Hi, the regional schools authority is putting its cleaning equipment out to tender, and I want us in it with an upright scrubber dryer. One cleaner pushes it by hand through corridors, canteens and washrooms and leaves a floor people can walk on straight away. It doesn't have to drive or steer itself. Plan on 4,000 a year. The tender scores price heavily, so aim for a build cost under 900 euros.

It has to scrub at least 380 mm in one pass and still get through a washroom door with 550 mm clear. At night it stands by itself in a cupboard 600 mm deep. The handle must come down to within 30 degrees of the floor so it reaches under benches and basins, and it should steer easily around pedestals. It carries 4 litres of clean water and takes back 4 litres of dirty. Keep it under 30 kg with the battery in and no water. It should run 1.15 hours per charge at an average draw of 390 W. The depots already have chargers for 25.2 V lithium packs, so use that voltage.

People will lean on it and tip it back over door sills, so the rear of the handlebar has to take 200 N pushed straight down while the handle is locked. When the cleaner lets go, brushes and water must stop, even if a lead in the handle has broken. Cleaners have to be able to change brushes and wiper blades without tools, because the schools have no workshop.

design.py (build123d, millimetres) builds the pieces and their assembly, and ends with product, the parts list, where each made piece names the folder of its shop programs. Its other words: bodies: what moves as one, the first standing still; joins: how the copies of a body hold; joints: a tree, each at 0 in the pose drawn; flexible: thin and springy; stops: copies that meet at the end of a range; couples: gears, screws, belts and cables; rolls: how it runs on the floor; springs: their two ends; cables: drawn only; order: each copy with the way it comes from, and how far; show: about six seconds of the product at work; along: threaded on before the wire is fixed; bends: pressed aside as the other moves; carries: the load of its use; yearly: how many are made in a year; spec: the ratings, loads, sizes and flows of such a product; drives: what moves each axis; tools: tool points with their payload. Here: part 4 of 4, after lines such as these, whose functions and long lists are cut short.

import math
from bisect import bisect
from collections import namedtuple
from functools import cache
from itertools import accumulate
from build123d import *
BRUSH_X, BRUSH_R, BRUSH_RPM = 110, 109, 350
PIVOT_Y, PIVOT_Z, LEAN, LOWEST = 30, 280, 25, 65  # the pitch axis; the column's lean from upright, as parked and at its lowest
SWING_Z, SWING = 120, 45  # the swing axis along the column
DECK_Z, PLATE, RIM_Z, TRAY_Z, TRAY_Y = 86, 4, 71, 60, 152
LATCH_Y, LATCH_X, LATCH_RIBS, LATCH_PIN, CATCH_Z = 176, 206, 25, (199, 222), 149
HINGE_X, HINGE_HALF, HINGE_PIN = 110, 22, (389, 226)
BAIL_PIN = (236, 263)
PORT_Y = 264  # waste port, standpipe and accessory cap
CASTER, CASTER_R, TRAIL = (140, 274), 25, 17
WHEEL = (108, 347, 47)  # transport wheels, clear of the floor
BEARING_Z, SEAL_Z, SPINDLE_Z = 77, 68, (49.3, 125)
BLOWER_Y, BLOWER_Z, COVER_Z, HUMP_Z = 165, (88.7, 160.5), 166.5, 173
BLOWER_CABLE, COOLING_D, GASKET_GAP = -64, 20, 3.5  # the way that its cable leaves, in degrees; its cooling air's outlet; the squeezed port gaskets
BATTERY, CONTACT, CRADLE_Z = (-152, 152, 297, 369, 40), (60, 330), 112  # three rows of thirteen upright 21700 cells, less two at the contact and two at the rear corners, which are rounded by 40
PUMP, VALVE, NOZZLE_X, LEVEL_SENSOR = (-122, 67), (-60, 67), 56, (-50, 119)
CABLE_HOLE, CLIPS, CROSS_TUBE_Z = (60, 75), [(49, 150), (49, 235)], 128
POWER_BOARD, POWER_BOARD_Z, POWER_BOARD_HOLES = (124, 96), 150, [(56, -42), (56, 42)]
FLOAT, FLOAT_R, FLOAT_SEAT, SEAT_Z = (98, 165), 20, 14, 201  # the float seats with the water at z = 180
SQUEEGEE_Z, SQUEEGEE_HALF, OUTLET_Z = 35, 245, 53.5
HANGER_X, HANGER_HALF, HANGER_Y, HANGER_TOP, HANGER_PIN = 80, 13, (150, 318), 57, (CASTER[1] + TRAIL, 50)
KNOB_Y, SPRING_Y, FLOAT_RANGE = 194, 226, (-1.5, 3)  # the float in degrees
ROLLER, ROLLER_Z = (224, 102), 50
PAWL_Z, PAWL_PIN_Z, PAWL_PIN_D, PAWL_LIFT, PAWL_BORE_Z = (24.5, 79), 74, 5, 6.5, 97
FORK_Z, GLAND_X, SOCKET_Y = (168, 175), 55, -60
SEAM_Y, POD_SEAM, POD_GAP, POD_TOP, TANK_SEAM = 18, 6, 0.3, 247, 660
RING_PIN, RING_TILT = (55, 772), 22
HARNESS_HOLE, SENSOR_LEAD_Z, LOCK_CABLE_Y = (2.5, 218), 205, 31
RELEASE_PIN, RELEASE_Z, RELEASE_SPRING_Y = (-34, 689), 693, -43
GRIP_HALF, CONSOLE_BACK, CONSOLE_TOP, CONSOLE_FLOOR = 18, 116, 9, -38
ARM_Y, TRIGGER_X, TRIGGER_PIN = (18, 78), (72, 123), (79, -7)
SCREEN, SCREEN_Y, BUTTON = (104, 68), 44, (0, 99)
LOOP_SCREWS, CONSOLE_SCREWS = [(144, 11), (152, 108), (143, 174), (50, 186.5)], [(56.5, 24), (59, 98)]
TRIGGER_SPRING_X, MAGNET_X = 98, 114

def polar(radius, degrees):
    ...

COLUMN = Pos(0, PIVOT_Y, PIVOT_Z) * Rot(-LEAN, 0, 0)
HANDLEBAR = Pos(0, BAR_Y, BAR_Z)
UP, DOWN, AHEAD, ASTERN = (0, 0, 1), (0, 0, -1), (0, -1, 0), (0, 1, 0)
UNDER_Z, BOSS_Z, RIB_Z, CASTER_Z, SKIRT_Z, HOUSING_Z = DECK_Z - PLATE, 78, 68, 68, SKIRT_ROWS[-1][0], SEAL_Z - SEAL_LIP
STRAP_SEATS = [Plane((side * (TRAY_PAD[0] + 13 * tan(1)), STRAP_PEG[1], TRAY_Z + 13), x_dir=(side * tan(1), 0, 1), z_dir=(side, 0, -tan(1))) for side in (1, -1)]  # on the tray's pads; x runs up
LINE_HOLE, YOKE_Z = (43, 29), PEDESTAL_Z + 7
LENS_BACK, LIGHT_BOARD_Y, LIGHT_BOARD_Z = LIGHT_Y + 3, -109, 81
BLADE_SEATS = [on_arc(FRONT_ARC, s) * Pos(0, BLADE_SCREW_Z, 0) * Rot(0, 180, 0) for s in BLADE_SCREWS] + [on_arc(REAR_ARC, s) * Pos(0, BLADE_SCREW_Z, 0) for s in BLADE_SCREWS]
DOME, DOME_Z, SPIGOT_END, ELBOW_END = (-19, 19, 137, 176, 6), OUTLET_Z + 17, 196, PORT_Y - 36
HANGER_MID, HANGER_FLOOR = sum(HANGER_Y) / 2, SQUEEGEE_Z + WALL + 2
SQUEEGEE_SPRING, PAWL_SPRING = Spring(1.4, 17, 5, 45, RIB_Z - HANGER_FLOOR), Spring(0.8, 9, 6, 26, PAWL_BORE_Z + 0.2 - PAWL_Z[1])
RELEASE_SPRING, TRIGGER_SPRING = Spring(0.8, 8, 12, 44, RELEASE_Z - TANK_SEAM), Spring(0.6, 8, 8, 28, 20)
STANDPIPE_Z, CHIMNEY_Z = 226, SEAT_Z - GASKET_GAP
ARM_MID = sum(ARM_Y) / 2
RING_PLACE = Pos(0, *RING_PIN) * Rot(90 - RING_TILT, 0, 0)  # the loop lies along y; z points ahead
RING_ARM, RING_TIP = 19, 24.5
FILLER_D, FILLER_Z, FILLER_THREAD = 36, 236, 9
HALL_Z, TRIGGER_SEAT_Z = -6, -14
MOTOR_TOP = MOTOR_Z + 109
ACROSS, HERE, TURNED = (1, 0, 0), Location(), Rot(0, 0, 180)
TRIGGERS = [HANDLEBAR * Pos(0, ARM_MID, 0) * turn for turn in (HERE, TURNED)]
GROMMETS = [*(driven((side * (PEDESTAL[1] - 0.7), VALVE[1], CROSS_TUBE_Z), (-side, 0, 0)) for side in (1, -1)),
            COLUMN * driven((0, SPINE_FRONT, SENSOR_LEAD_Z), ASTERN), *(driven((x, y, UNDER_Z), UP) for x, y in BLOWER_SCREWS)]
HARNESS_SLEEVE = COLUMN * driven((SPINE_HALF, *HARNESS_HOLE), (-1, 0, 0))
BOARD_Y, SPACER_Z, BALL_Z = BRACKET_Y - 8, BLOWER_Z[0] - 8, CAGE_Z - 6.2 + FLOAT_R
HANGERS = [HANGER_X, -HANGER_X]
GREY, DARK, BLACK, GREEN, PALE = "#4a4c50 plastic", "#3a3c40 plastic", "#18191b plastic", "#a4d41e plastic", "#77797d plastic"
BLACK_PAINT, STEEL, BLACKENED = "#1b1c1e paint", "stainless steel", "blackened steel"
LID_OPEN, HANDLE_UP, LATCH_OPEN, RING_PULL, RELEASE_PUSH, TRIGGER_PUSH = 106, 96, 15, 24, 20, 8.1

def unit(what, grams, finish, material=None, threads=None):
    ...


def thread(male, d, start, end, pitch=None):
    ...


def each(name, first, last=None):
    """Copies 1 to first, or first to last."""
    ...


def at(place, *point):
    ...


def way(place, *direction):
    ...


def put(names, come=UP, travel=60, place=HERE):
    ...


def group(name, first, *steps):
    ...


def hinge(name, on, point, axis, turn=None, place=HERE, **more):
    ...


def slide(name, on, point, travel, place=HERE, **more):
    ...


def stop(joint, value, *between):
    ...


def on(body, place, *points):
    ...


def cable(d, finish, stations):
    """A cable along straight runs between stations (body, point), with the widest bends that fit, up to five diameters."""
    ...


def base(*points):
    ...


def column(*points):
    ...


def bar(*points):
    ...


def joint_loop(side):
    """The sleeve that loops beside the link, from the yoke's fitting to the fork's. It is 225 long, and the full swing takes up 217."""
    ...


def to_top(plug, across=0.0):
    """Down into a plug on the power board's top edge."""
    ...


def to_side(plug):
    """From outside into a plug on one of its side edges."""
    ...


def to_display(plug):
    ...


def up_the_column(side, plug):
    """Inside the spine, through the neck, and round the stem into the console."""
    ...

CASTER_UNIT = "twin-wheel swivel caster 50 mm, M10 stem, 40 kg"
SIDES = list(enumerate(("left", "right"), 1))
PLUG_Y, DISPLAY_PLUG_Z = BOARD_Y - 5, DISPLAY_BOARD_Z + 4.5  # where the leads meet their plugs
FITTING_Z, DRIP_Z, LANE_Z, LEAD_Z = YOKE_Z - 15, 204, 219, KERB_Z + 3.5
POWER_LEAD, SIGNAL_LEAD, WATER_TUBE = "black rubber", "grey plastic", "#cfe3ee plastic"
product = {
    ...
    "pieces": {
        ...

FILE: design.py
        "Caster stem": unit(CASTER_UNIT, 60, "zinc steel", None, [thread(True, 10, (0, 0, CASTER_Z), (0, 0, CASTER_Z + 15))]),
        "Caster fork": unit(CASTER_UNIT, 110, "zinc steel"),
        "Caster wheel": unit(CASTER_UNIT, 70, BLACK),
        "Transport wheel": unit("polyurethane wheel 50 x 18, 6 mm bore", 35, BLACK, "PA6"),
        "Suction hose": unit("oil-proof corrugated hose with 28 mm cuffs, 60 long", 16, "black rubber", "rubber NBR"),
        "Hose clip": unit("spring band hose clip 33", 5, STEEL, "stainless steel 304"),
        "Float screen": unit("push-on mesh strainer cup 49 x 103", 12, "white plastic", "PP"),
        **{name: unit("nylon spacer 20 x 4.3 x 7", 2.4, BLACK, "PA6") for name in ("Wire guide", "Strap spacer")},
        "Float ball": unit("hollow PP ball 40 mm", 9, "white plastic", "PP"),
        "Wire clamp": unit("set-screw clamp for a 1.5 mm wire rope, 5 mm bore", 2, STEEL, "stainless steel 304"),  # sets the wire's length
        "Vent valve": unit("duckbill air inlet valve for a 6 mm hole", 0.3, "black rubber", "silicone"),
        "Blower spacer": unit("spacer sleeve 7 x 4.3 x 8", 1.5, STEEL, "stainless steel 304"),
        "Harness sleeve": unit("rubber sleeve grommet for a 10 mm hole, 14 long", 0.9, "black rubber", "rubber EPDM"),
        "Harness connector": unit("keyed M12 x 1 bulkhead connector, 8 poles, IP67, with O-ring", 20, BLACK, None, [thread(True, 12, (0, 0, 0), (0, 0, -15))]),
        "Tube union": unit("M12 x 1 bulkhead union for water tube, with O-ring", 6, BLACK, "acetal (POM)", [thread(True, 12, (0, 0, 0), (0, 0, -15))]),
        "Tank socket": unit("tank coupling with O-ring and low-water sensor 5 V, open collector, M10 stud", 45, BLACK, "acetal (POM)", [thread(True, 10, (0, 0, FORK_Z[1]), (0, 0, FORK_Z[1] - 12))]),
        "Tank cap": unit("tank cap M36 x 2 with liner, check valve and strainer", 18, BLACK, "PP", [thread(False, FILLER_D, (0, 0, FILLER_Z + FILLER_THREAD), (0, 0, FILLER_Z), 2)]),
        "Screen": unit("4.2 inch touch screen module with sounder, 5 V 1.5 W, serial at 3.3 V", 70, "black glass", "glass"),
        "Power button": unit("sealed latching push button 12 mm, 36 V 2 A", 6, BLACK, None, [thread(True, 12, (0, 0, 0), (0, 0, -9), 0.75)]),
        "Button nut": unit("thin nut M12 x 0.75", 1, "nickel", "brass C360", [thread(False, 12, (0, 0, 2), (0, 0, 0), 0.75)]),
        "Grommet": unit("rubber grommet for a 10 mm hole", 0.4, "black rubber", "rubber EPDM"),
        "Deck grommet": unit("rubber grommet for a 20 mm hole", 1.3, "black rubber", "rubber EPDM"),
        "Cable clip": unit("nylon cable clamp, P form, for two 5 mm leads", 1, BLACK, "PA6"),
        "Hall sensor": unit("omnipolar Hall switch 3.3 V with flange, open drain, on at 80 mT and off at 60", 3, BLACK),
    },
    "bodies": {
        "frame": ["Chassis-1"],
        **{f"{side} brush": [*(f"{name}-{k}" for name in ("Gearmotor output", "Spindle", "Circlip", "Hub key", "Motor key", "Brush hub", "Ring magnet", "Hub washer", "Hub screw", "Brush disc", "Steel ring", "Bristle ring")),
                             *each("Bearing inner ring", 2 * k - 1, 2 * k), *each("Bristle screw", 3 * k - 2, 3 * k)] for k, side in SIDES},
        **{f"{side} {body}": [f"{name}-{k}" for name in names] for k, side in SIDES for body, names in (
            ("caster", ["Caster fork"]), ("caster wheel", ["Caster wheel"]), ("transport wheel", ["Transport wheel"]), ("roller", ["Guide roller"]), ("latch", ["Latch"]), ("trigger", ["Trigger", "Trigger magnet"]))},
        "blower": ["Impeller-1"],
        "squeegee": ["Squeegee body-1", "Front blade-1", "Rear blade-1", "Front strip-1", "Rear strip-1", *each("Blade insert", 12), *each("Blade screw", 12),
                     *(copy for name in ("Roller washer", "Roller screw", "Squeegee arm", "Arm nut", "Squeegee knob") for copy in each(name, 2))],
        "float": ["Float ball-1"],
        "lid": ["Recovery lid-1", "Lid window-1", "Port cap-1", *each("Handle pin", 2), *each("Latch pin", 2)],
        "carry handle": ["Carry handle-1"],
        "pitch": ["Link-1", *each("Bush", 4), "Pawl spring-1"],
        "pawl": ["Pawl-1", "Pawl pin-1", "Wire clamp-1"],
        "swing": [*(f"{name}-1" for name in ("Fork", "Swing pin", "Harness sleeve", "Vent valve", "Harness connector", "Tube union", "Tank socket", "Spine", "Tank catch", "Handlebar stem", "Pod front", "Pod inlay", "Pod rear",
                                             "Back cover", "Neck front", "Ring pin", "Clean tank", "Tank floor", "Tank cap", "Tank top", "Release pin", "Release spring", "Handlebar shell", "Display board",
                                             "Grip cover", "Screen bezel", "Screen", "Power button", "Button nut", "Ring detent")), "Grommet-3", *each("Pod screw", 2),
                  *each("Wire guide", 2), *each("Wire guide screw", 2), *each("Detent screw", 2),
                  *each("Spine bolt", 4), *each("Catch screw", 2), *each("Stem bolt", 4), *each("Cover screw", 16), *each("Stem screw", 4), *each("Bar screw", 18),
                  *each("Trigger spring", 2), *each("Trigger pin", 2), *each("Hall sensor", 2)],
        "posture ring": ["Posture ring-1"],
        "tank release": ["Release lever-1"],
    },
    # Screws and studs in metal go in with threadlocker, which is not listed as a join
    "joins": [
        *([f"{a}-{k}", f"{b}-{k}", how] for k in (1, 2) for a, b, how in (
            ("Hub key", "Spindle", "press"), ("Motor key", "Spindle", "press"), ("Arm nut", "Squeegee arm", "press"), ("Ring magnet", "Brush hub", "glue"), ("Steel ring", "Brush disc", "glue"),
            ("Ring magnet", "Steel ring", "magnet"), ("Trigger magnet", "Trigger", "glue"))),
        *([f"Bearing inner ring-{k}", f"Spindle-{(k + 1) // 2}", "press"] for k in range(1, 5)),
        # The outer rings are a push fit in H7 under the gearmotor's pilot, and the tank's cap is a push fit in the socket's O-ring
        *([copy, f"{seat}-1", "press"] for seat, copies in {
            "Chassis": [*each("Bearing outer ring", 4), *each("Shaft seal", 2), *each("Wheel pin", 2), *each("Arm pin", 2), "Deck grommet-1", *each("Grommet", 2), *each("Grommet", 4, 6)],
            "Spine": ["Grommet-3", "Harness sleeve-1"],
            "Board bracket": each("Standoff", 4), "Squeegee body": each("Blade insert", 12), "Waste elbow": ["Suction hose-1"],
            "Recovery tank": each("Hinge pin", 2), "Recovery lid": [*each("Handle pin", 2), *each("Latch pin", 2)], "Lid window": ["Port cap-1"], "Separator plate": ["Air filter-1", "Float screen-1"],
            "Pawl": ["Pawl pin-1"], "Link": each("Bush", 4), "Fork": ["Swing pin-1"], "Back cover": ["Ring pin-1"],
            "Clean tank": ["Release pin-1", "Vent valve-1"], "Tank socket": ["Tank cap-1"], "Handlebar shell": each("Trigger pin", 2)}.items() for copy in copies),
        *([f"{a}", f"{b}-1", "glue"] for a, b in (
            ("Light lens-1", "Light bezel"), ("Muffler-1", "Blower cover"), ("Port gasket-1", "Blower"), ("Port gasket-2", "Blower cover"), ("Port gasket-3", "Chassis"), ("Port gasket-4", "Recovery tank"),
            ("Port gasket-5", "Waste elbow"), ("Shroud gasket-1", "Blower"), ("Collar gasket-1", "Yoke"), ("Lid gasket-1", "Recovery tank"), ("Lid window-1", "Recovery lid"), ("Pod inlay-1", "Pod front"), ("Screen-1", "Screen bezel"))),
        ["Wire clamp-1", "Pawl pin-1", "clamp"], ["Hose clip-1", "Suction hose-1", "clamp"],
        ["Tank floor-1", "Clean tank-1", "weld"], ["Tank top-1", "Clean tank-1", "weld"],  # hot-plate welds
        ["Battery-1", "Chassis-1", "rests"], ["Recovery tank-1", "Chassis-1", "rests"], ["Debris basket-1", "Recovery tank-1", "rests"],
        ["Separator plate-1", "Recovery tank-1", "rests"], ["Separator cover-1", "Separator plate-1", "rests"],
    ],
    "joints": [
        # The brushes' front edges run inward, and sweep the water back to the squeegee
        hinge("left brush", "frame", (BRUSH_X, 0, BEARING_Z + 10), DOWN), hinge("right brush", "frame", (-BRUSH_X, 0, BEARING_Z + 10), UP),
        hinge("blower", "frame", (0, BLOWER_Y, BLOWER_Z[1] - 40), UP),
        # Upright and as parked the pawl locks both axes. For work the ring is pulled into its detent, and the hands carry the column
        hinge("pitch", "frame", (0, PIVOT_Y, PIVOT_Z), (-1, 0, 0), [-LEAN, LOWEST - LEAN], after={"posture ring": RING_PULL}, holds_by="hand"),
        hinge("swing", "pitch", (0, 0, SWING_Z), ASTERN, [-SWING, SWING], COLUMN, after={"posture ring": RING_PULL}, holds_by="hand"),
        slide("pawl", "pitch", (0, 0, PAWL_PIN_Z), [0, PAWL_LIFT], COLUMN),
        hinge("posture ring", "swing", (0, *RING_PIN), (-1, 0, 0), [0, RING_PULL], COLUMN, holds_by=["Ring detent-1", "Posture ring-1"]),
        hinge("tank release", "swing", (0, *RELEASE_PIN), ACROSS, [0, RELEASE_PUSH], COLUMN),
        hinge("squeegee", "frame", (0, *HANGER_PIN), (-1, 0, 0), list(FLOAT_RANGE)),  # below 0 as the rubber blades fold over and wear, above it as the bristles do
        slide("float", "frame", (*FLOAT, BALL_Z), [0, round(SEAT_Z - math.sqrt(FLOAT_R ** 2 - FLOAT_SEAT ** 2) - BALL_Z, 1)], holds_by="load"),
        hinge("lid", "frame", (0, *HINGE_PIN), (-1, 0, 0), [0, LID_OPEN], after={"posture ring": RING_PULL, "pitch": -LEAN, "left latch": LATCH_OPEN, "right latch": LATCH_OPEN}),
        hinge("carry handle", "lid", (0, *BAIL_PIN), ACROSS, [0, HANDLE_UP], holds_by="hand"),
        *(joint for (k, side), s in zip(SIDES, (1, -1)) for joint in (
            hinge(f"{side} caster", "frame", (s * CASTER[0], CASTER[1], 58), UP),
            hinge(f"{side} caster wheel", f"{side} caster", (s * CASTER[0], CASTER[1] + TRAIL, CASTER_R), ACROSS),
            hinge(f"{side} transport wheel", "frame", (s * WHEEL[0], *WHEEL[1:]), ACROSS),
            hinge(f"{side} roller", "squeegee", (s * ROLLER[0], ROLLER[1], ROLLER_Z + 4), UP),
            hinge(f"{side} latch", "lid", (s * LATCH_PIN[0], LATCH_Y, LATCH_PIN[1]), (0, -s, 0), [0, LATCH_OPEN], holds_by="hand"),
            hinge(f"{side} trigger", "swing", (s * TRIGGER_PIN[0], ARM_MID, TRIGGER_PIN[1]), (0, s, 0), [0, TRIGGER_PUSH], HANDLEBAR))),
    ],
    "stops": [
        stop("pitch", -LEAN, "Link-1", "Stop pin-1"), stop("pitch", LOWEST - LEAN, "Link-1", "Stop pin-1"), stop("swing", -SWING, "Fork-1", "Link-1"), stop("swing", SWING, "Fork-1", "Link-1"),
        *(stop("squeegee", turn, "Squeegee arm-1", "Chassis-1") for turn in FLOAT_RANGE),
    ],
    "couples": [{"follows": "pawl", "drive": "posture ring", "ratio": PAWL_LIFT / RING_PULL, "cable": True}],
    "bends": [["Suction hose-1", "Squeegee body-1"], ["Ring detent-1", "Posture ring-1"]],
    "springs": [
        {"copy": "Pawl spring-1", "from": ["pawl", at(COLUMN, 0, 0, PAWL_Z[1])], "to": ["pitch", at(COLUMN, 0, 0, PAWL_Z[1] + PAWL_SPRING.fitted)]},
        {"copy": "Release spring-1", "from": ["swing", at(COLUMN, 0, RELEASE_SPRING_Y, TANK_SEAM)], "to": ["tank release", at(COLUMN, 0, RELEASE_SPRING_Y, RELEASE_Z)]},
        *({"copy": f"Squeegee spring-{k}", "from": ["squeegee", [x, SPRING_Y, HANGER_FLOOR]], "to": ["frame", [x, SPRING_Y, RIB_Z]]} for k, x in enumerate(HANGERS, 1)),
        *({"copy": f"Trigger spring-{k}", "from": ["swing", at(place, TRIGGER_SPRING_X, 0, TRIGGER_SEAT_Z)], "to": [f"{side} trigger", at(place, TRIGGER_SPRING_X, 0, TRIGGER_SEAT_Z + TRIGGER_SPRING.fitted)]}
          for (k, side), place in zip(SIDES, TRIGGERS)),
    ],
    # 150 W at 3,500 rpm is 0.41 N m; through 10:1 at 90% that is 3.7 N m at the brush
    "drives": [*({"joint": f"{side} brush", "by": [f"Gearmotor-{k}", f"Gearmotor output-{k}"], "rated": 3.7, "peak": 7, "speed": 6 * BRUSH_RPM} for k, side in SIDES),
               {"joint": "blower", "by": ["Blower-1", "Impeller-1"], "rated": 0.05, "peak": 0.1, "speed": 6 * 42000}],
    "tools": [{"on": "Clean tank-1", "at": at(COLUMN, 0, -45, 440), "payload_kg": 4}],
    "rolls": {"along": AHEAD, "wheels": [[f"{side} caster wheel", f"Caster wheel-{k}"] for k, side in SIDES]},
    # Supply: the battery's 25.2 V (50 A) reaches J1 of the power board through the 60 A blade connector. All loads take 24.6 A rated, and 47 A at the drivers' limits.
    #   Brush rail 25.2 V: 30 A fuse and relay K1 feed the gearmotors (J2, J3; 7 A each, 13.2 A peak, on two 9 A pins each way),
    #   and through a 1 A fuse the pump (J5, 0.25 A) and the valve (J6, 0.17 A), each switched by a MOSFET.
    #   Blower rail 25.2 V: 25 A fuse and relay K2 feed the blower (J4; 10 A, 20 A peak, on three pins each way), and through a 0.25 A fuse the headlight (J7, 0.04 A).
    #   Each motor has its own driver, which takes speed and direction and reports a fault. J2 ties direction low and J3 high, so the brushes counter-rotate.
    #   Logic 5 V, 0.5 A from a step-down converter behind a 1 A fuse: controller, level sensor (J8), and through the column harness (J9) the display board.
    #   Logic 3.3 V on that board: its controller and both trigger switches; it also reads the low-water sensor and the screen, and passes the power button on.
    #   The low-water sensor's lead (5 V) ends in a latching 3-way JST GH plug, the triggers' leads (3.3 V) in 3-way JST PH plugs.
    # Stop: the machine has no stop button. A pressed trigger raises the RUN line, without software; letting go, or a broken lead, drops K1 and so brushes and water.
    #   The power button drops K1 and K2, and so cuts all drives.
    "cables": [
        *(cable(5, colour, base((CONTACT[0], CONTACT[1] + 1.5 * dx, DECK_Z - 9), (CONTACT[0], CONTACT[1] + 1.5 * dx, 53 - dx), (CABLE_HOLE[0] + 0.75 * dx, 260, 72), (CABLE_HOLE[0] + 0.75 * dx, 130, 72), (CABLE_HOLE[0] + dx, CABLE_HOLE[1], 66),
                                (CABLE_HOLE[0] + dx, CABLE_HOLE[1], LANE_Z - 3), (CABLE_HOLE[0] + dx, 0, LANE_Z - 3), *to_top("battery", dx))) for dx, colour in ((3.6, "red rubber"), (-3.6, "black rubber"))),
        *(cable(6, POWER_LEAD, base((s * (BRUSH_X - 17), -33, MOTOR_TOP - 16), *to_side(f"{side} motor"))) for (_, side), s in zip(SIDES, (1, -1))),
        cable(6, POWER_LEAD, base(*((x, BLOWER_Y + y, LEAD_Z) for x, y in (polar(r, BLOWER_CABLE) for r in (28, 98))), (44, 20, 163), (52, -12, 163), (86, PLUG_Y, 163), *to_side("blower"))),
        cable(3.5, POWER_LEAD, base((PUMP[0] + 15, PUMP[1], 150), (-85, PUMP[1], 150), (-66, 35, 150), (-64, -20, 150), *to_side("pump"))),
        cable(3, POWER_LEAD, base((VALVE[0], VALVE[1] - 10, 139), (VALVE[0], -20, 139), *to_side("valve"))),
        cable(3, SIGNAL_LEAD, base((LEVEL_SENSOR[0], LEVEL_SENSOR[1] - 6, LEAD_Z), (LEVEL_SENSOR[0], 90, LEAD_Z), (-41, 80, LEAD_Z), (-41, 20, LEAD_Z), (-48, -14, 124), *to_side("level"))),
        cable(3, POWER_LEAD, base((0, PLUG_Y, POWER_BOARD_Z - POWER_BOARD[1] / 2), (0, PLUG_Y, DECK_Z + 6), (0, -93, DECK_Z + 6), (0, LIGHT_BOARD_Y + 1.6, LIGHT_BOARD_Z + 4))),
        # The column's harness: from the yoke's connector by a drip loop to the board, the loop beside the link, and from the fork to the console
        cable(6, POWER_LEAD, base((*LINE_HOLE, FITTING_Z), (*LINE_HOLE, DRIP_Z), (LINE_HOLE[0], -26, DRIP_Z + 5), *to_top("column"))),
        cable(10, POWER_LEAD, joint_loop(1)),
        cable(6, POWER_LEAD, [*column((GLAND_X, 0, FORK_Z[1] + 14), (GLAND_X + 2, *HARNESS_HOLE), (14, *HARNESS_HOLE)), *up_the_column(1, "column")]),
        cable(3, SIGNAL_LEAD, [*column((0, SOCKET_Y + 15, SENSOR_LEAD_Z), (0, 2.5, SENSOR_LEAD_Z)), *up_the_column(-1, "low water")]),
        *(cable(2, SIGNAL_LEAD, bar((s * (MAGNET_X - 4), 56, HALL_Z + 2), (s * 102, 56, HALL_Z + 2), (s * 86, 56, -11.3), (s * 70, 55, -11.3), (s * 58, 55, DISPLAY_PLUG_Z), to_display(f"{side} trigger"))) for (_, side), s in zip(SIDES, (1, -1))),
        *(cable(1.5, colour, bar((x, BUTTON[1] - 5, DISPLAY_PLUG_Z), (x, *to_display("button")[1:]))) for x, colour in ((1, "red rubber"), (-1, "black rubber"))),
        cable(3, SIGNAL_LEAD, bar((*to_display("screen")[:2], CONSOLE_TOP - 5.2), (*to_display("screen")[:2], DISPLAY_PLUG_Z + 3))),
        # Clean water, in 4 x 6 tube: tank socket, union, loop, pump, valve, and a nozzle over each brush
        cable(6, WATER_TUBE, column((-22, SOCKET_Y, 214), (-GLAND_X, SOCKET_Y, 214), (-GLAND_X, 0, 214), (-GLAND_X, 0, FORK_Z[1] + 14))),
        cable(10, POWER_LEAD, joint_loop(-1)),
        cable(6, WATER_TUBE, base((-LINE_HOLE[0], LINE_HOLE[1], FITTING_Z), (-LINE_HOLE[0], LINE_HOLE[1], DRIP_Z), (-80, PUMP[1] - 5, DRIP_Z), (*PUMP, DRIP_Z), (*PUMP, DECK_Z + 80))),
        cable(6, WATER_TUBE, base((PUMP[0] + 27, PUMP[1] + 8, DECK_Z + 18), (VALVE[0] - 16, VALVE[1] + 8, DECK_Z + 18))),
        cable(6, WATER_TUBE, base((VALVE[0] + 16, VALVE[1], CROSS_TUBE_Z), (NOZZLE_X, VALVE[1], CROSS_TUBE_Z), (NOZZLE_X, 0, CROSS_TUBE_Z), (NOZZLE_X, 0, DECK_Z + 16))),
        cable(6, WATER_TUBE, base((-NOZZLE_X, VALVE[1] - 13.5, CROSS_TUBE_Z), (-NOZZLE_X, 0, CROSS_TUBE_Z), (-NOZZLE_X, 0, DECK_Z + 16))),
        # The lock's wire rope, from a crimped eye in the ring's arm, between the two guides, to the clamp on the pawl's pin
        cable(1.5, "steel", [*on("posture ring", COLUMN * RING_PLACE, (2.7, 0, RING_ARM)), *column((0, LOCK_CABLE_Y, 700), (0, LOCK_CABLE_Y, SWING_Z)), *on("pawl", COLUMN, (0, LOCK_CABLE_Y, PAWL_PIN_Z + 4.5))]),
    ],
    "order": [
        {"put": ["Chassis-1"]},
        put([*each("Shaft seal", 2), "Deck grommet-1"]), put(each("Wave washer", 2)), *(put(f"Grommet-{k}", UP, 10, GROMMETS[k - 1]) for k in (1, 2, 4, 5, 6)), put(each("Cable clip", 2), DOWN, 30), put(each("Clip screw", 2), DOWN, 30),
        *(step for k in (1, 2) for step in (
            group(f"spindle {k}", f"Spindle-{k}", *(put([f"Bearing inner ring-{n}", f"Bearing outer ring-{n}"]) for n in (2 * k - 1, 2 * k)), put(f"Circlip-{k}", (-1, 0, 0), 20), put(f"Motor key-{k}", ACROSS, 10)),
            put(f"@spindle {k}"), put([f"Gearmotor-{k}", f"Gearmotor output-{k}"]), put(f"Hub key-{k}", ACROSS, 10),
            group(f"hub {k}", f"Brush hub-{k}", put(f"Ring magnet-{k}", DOWN, 10)), put(f"@hub {k}", DOWN, 30), put(f"Hub washer-{k}", DOWN, 20), put(f"Hub screw-{k}", DOWN, 20),
            put([f"Caster stem-{k}", f"Caster fork-{k}", f"Caster wheel-{k}"], DOWN, 30), put(f"Transport wheel-{k}", DOWN), put(f"Wheel pin-{k}", (3 - 2 * k, 0, 0), 40),
            group(f"arm {k}", f"Squeegee arm-{k}", put([f"Arm nut-{k}", f"Squeegee spring-{k}"], travel=30)), put(f"@arm {k}", DOWN, 40), put(f"Arm pin-{k}", (2 * k - 3, 0, 0), 40))),
        put(each("Motor screw", 8), travel=120),
        put(["Pump-1", "Valve-1", "Battery contact-1", "Level sensor-1", "Blower pad-1", "Port gasket-3", *each("Nozzle", 2)]),
        {"group": "blower", "steps": [{"put": ["Blower-1", "Impeller-1"]}, put("Shroud gasket-1", DOWN)]},
        put("Motor shroud-1"), put("@blower"), *(put(each(f"Blower {name}", 3), DOWN, 30) for name in ("spacer", "washer", "screw")), put("Port gasket-1"),
        group("blower cover", "Blower cover-1", put("Muffler-1", DOWN), put("Port gasket-2")), put("@blower cover", travel=100),
        group("board bracket", "Board bracket-1", put(each("Standoff", 4), ASTERN, 15)), put("@board bracket", AHEAD), put(each("Unit screw", 11), travel=20),
        put("Power board-1", AHEAD), put(each("Board screw", 4), AHEAD, 20),
        group("yoke", "Yoke-1", put("Lock sector-1", travel=80), put("Stop pin-1", ACROSS, 70), put("Stop clip-1", AHEAD, 20), put(["Harness connector-2", "Tube union-2"], travel=20), put("Collar gasket-1", travel=90)),
        put("@yoke"), put(each("Yoke bolt", 4), travel=30),
        group("elbow", "Waste elbow-1", put("Port gasket-5", travel=20), put("Suction hose-1", AHEAD, 30), put("Hose clip-1", AHEAD, 60)), put("@elbow", DOWN), put(each("Elbow screw", 2), DOWN),
        group("headlight", "Light bezel-1", put("Light lens-1", ASTERN, 20), put("Light board-1", ASTERN, 20), put(each("Light screw", 2), ASTERN, 15)), put("@headlight", DOWN, 40),
        put("Hood-1", travel=260),
        put(["Bumper left-1", "Bumper right-1"], DOWN, 70), put(["Skirt left-1", "Skirt right-1"], DOWN, 70), put(each("Hood screw", 8), DOWN),
        group("squeegee", "Squeegee body-1", *(put(f"Blade insert-{k}", UP, 8, seat) for k, seat in enumerate(BLADE_SEATS, 1)),
              put("Front blade-1", AHEAD, 30), put("Front strip-1", AHEAD, 30), put("Rear blade-1", DOWN, 40), put("Rear strip-1", DOWN, 40),
              *(put(f"Blade screw-{k}", UP, 12, seat) for k, seat in enumerate(BLADE_SEATS, 1)), put(each("Guide roller", 2), travel=20), put(each("Roller washer", 2), travel=20),
              put(each("Roller screw", 2), travel=20)),
        {"put": ["@squeegee"], "path": [[0, -16, 0], [0, 0, -70]]}, put(each("Squeegee knob", 2), DOWN, 20),
        put("Battery-1", travel=40),
        group("lid", "Recovery lid-1", put("Lid window-1", DOWN, 110), put("Port cap-1", travel=30), put("Carry handle-1", travel=40),
              put("Handle pin-1", ACROSS, 40), put("Handle pin-2", (-1, 0, 0), 40)),
        group("separator", "Separator plate-1", put("Air filter-1"), put("Float ball-1", DOWN, 40), put("Float screen-1", DOWN, 110)),
        group("recovery tank", "Recovery tank-1", put(["Lid gasket-1", "Port gasket-4"]), put("@separator", travel=130), put("Separator cover-1"),
              put("Debris basket-1", travel=80), put("@lid", travel=80), put("Hinge pin-1", ACROSS), put("Hinge pin-2", (-1, 0, 0)),
              put("Latch-1", ACROSS, 30), put("Latch-2", (-1, 0, 0), 30), put(each("Latch pin", 2), ASTERN, 70)),
        put("@recovery tank", travel=120),
        *(step for k, seat in enumerate(STRAP_SEATS, 1) for step in (
            *(put(names, (3 - 2 * k, 0, 0), 20) for names in (f"Strap spacer-{k}", f"Tank strap-{k}", [f"Strap washer-{k}", f"Peg washer-{k}"])),
            put(f"Strap screw-{k}", UP, 20, seat.location), put(f"Peg screw-{k}", (3 - 2 * k, 0, 0), 20))),
        group("link", "Link-1", *(put(f"Bush-{k}", come, 15, COLUMN) for k, come in enumerate((ACROSS, ASTERN, (-1, 0, 0), AHEAD), 1)), put("Pawl spring-1", DOWN, 130, COLUMN),
              put("Pawl-1", DOWN, 115, COLUMN)),
        group("screen", "Screen bezel-1", put(["Screen-1", "Power button-1"], travel=30), put("Button nut-1", DOWN, 20)),
        *(group(f"trigger {k}", f"Trigger-{k}", put(f"Trigger magnet-{k}", DOWN, 20)) for k in (1, 2)),

        group("handlebar", "Handlebar shell-1", {"put": ["Handlebar stem-1"], "path": [[0, 0, 45], way(COLUMN, 0, 0, 220)]}, put(each("Stem screw", 4), travel=30),
              put("Ring detent-1", ASTERN, 10, COLUMN), put(each("Detent screw", 2), ASTERN, 15, COLUMN),
              put(["Display board-1", *each("Hall sensor", 2), *each("Trigger spring", 2)], travel=30), put(each("Bar screw", 6), travel=20), put("@trigger 1", travel=30), put("@trigger 2", travel=30),
              put(each("Trigger pin", 2), ASTERN), put("Grip cover-1", travel=30), put("@screen", travel=30), put(each("Bar screw", 7, 18), DOWN, 45)),
        group("pod", "Pod front-1", put("Pod inlay-1", AHEAD, 10, COLUMN)),
        group("column", "Fork-1", put(["Harness connector-1", "Tube union-1", "Tank socket-1"], UP, 20, COLUMN), put("Spine-1", UP, 20, COLUMN),
              put("Grommet-3", UP, 10, GROMMETS[2]), put("Harness sleeve-1", UP, 20, HARNESS_SLEEVE),
              put(each("Spine bolt", 4), DOWN, 100, COLUMN), put("@handlebar", ASTERN, 30, COLUMN), put(each("Stem bolt", 4), ASTERN, 20, COLUMN),
              put("@link", DOWN, 90, COLUMN), put(["Swing pin-1", "Pawl pin-1"], ASTERN, 60, COLUMN), put(["Wire clamp-1", *each("Wire guide", 2)], ASTERN, 10, COLUMN),
              put(each("Wire guide screw", 2), ASTERN, 20, COLUMN)),
        # One clip and one pin hold the column: with them out and the loops unplugged, column and hood lift off for service
        put("@column", UP, 90, COLUMN), put("Pitch pin-1", ACROSS, 70), put("Pitch clip-1", AHEAD, 20),
        put("@pod", AHEAD, 130, COLUMN), put(each("Cover screw", 2), AHEAD, 20, COLUMN), put(each("Pod screw", 2), ASTERN, 70, COLUMN),
        put("Pod rear-1", ASTERN, 50, COLUMN), put("Neck front-1", AHEAD, 40), put("Tank catch-1", UP, 20, COLUMN), put(each("Catch screw", 2), UP, 20, COLUMN),
        group("back cover", "Back cover-1", put("Posture ring-1", DOWN, 40, COLUMN * RING_PLACE), put("Ring pin-1", ACROSS, 40)),
        put("@back cover", ASTERN, 40), put(each("Cover screw", 3, 16), ASTERN, 35, COLUMN),
        group("clean tank", "Clean tank-1", put("Tank floor-1", DOWN, 20, COLUMN), put(["Vent valve-1", "Release spring-1"], UP, 20, COLUMN), put("Release lever-1", UP, 30, COLUMN), put("Release pin-1", ACROSS, 40),
              put("Tank top-1", UP, 70, COLUMN), put("Tank cap-1", DOWN, 20, COLUMN)),
        # The catch's edge swings the sprung lever back by 13 degrees, until its nose drops into the hole; the step leaves that swing out
        {"put": ["@clean tank"], "path": [way(COLUMN, 0, 0, 27), way(COLUMN, 0, -150, 0)]},
        *(step for k in (1, 2) for step in (
            group(f"brush {k}", f"Brush disc-{k}", put(f"Steel ring-{k}", travel=30), put(f"Bristle ring-{k}", DOWN, 30), put(each("Bristle screw", 3 * k - 2, 3 * k), travel=20)), put(f"@brush {k}", DOWN, 70))),
    ],
    "show": [
        {"move": {"posture ring": RING_PULL}, "seconds": 0.4},
        {"move": {"pitch": 22, "left trigger": TRIGGER_PUSH, "right trigger": TRIGGER_PUSH}, "light": True, "seconds": 0.8},
        {"move": {"left brush": 720, "right brush": 720, "blower": 1800, "roll": 250, "swing": 25}, "seconds": 1.4, "steady": True},
        {"move": {"left brush": 1620, "right brush": 1620, "blower": 3600, "roll": 550, "swing": -25, "pitch": 36}, "seconds": 1.8, "steady": True},
        {"move": {"left brush": 2160, "right brush": 2160, "blower": 5400, "roll": 700, "swing": 0, "pitch": 0}, "seconds": 1.2, "steady": True},
        {"move": {"posture ring": 0, "left trigger": 0, "right trigger": 0}, "seconds": 0.4},
    ],
    "carries": [{"on": ["Clean tank-1"], "newtons": 40}, {"on": ["Recovery tank-1"], "newtons": 40}],  # 4 litres each
    "spec": {"size": [490, None, None], "grams": 27500, "volts": 25.2, "watts": 390, "run_hours": 1.15,
             "loads": [{"on": "Grip cover-1", "newtons": 200, "way": DOWN, "at": at(HANDLEBAR, 0, LOOP_SCREWS[-1][1], GRIP_HALF)}],  # tips the machine onto its transport wheels
             "flows": [{"of": "water", "bar": 0.2, "in": [0, DOME[3] - 3, OUTLET_Z], "out": [0, PORT_Y, STANDPIPE_Z - 5], "bore": 21}]},
}
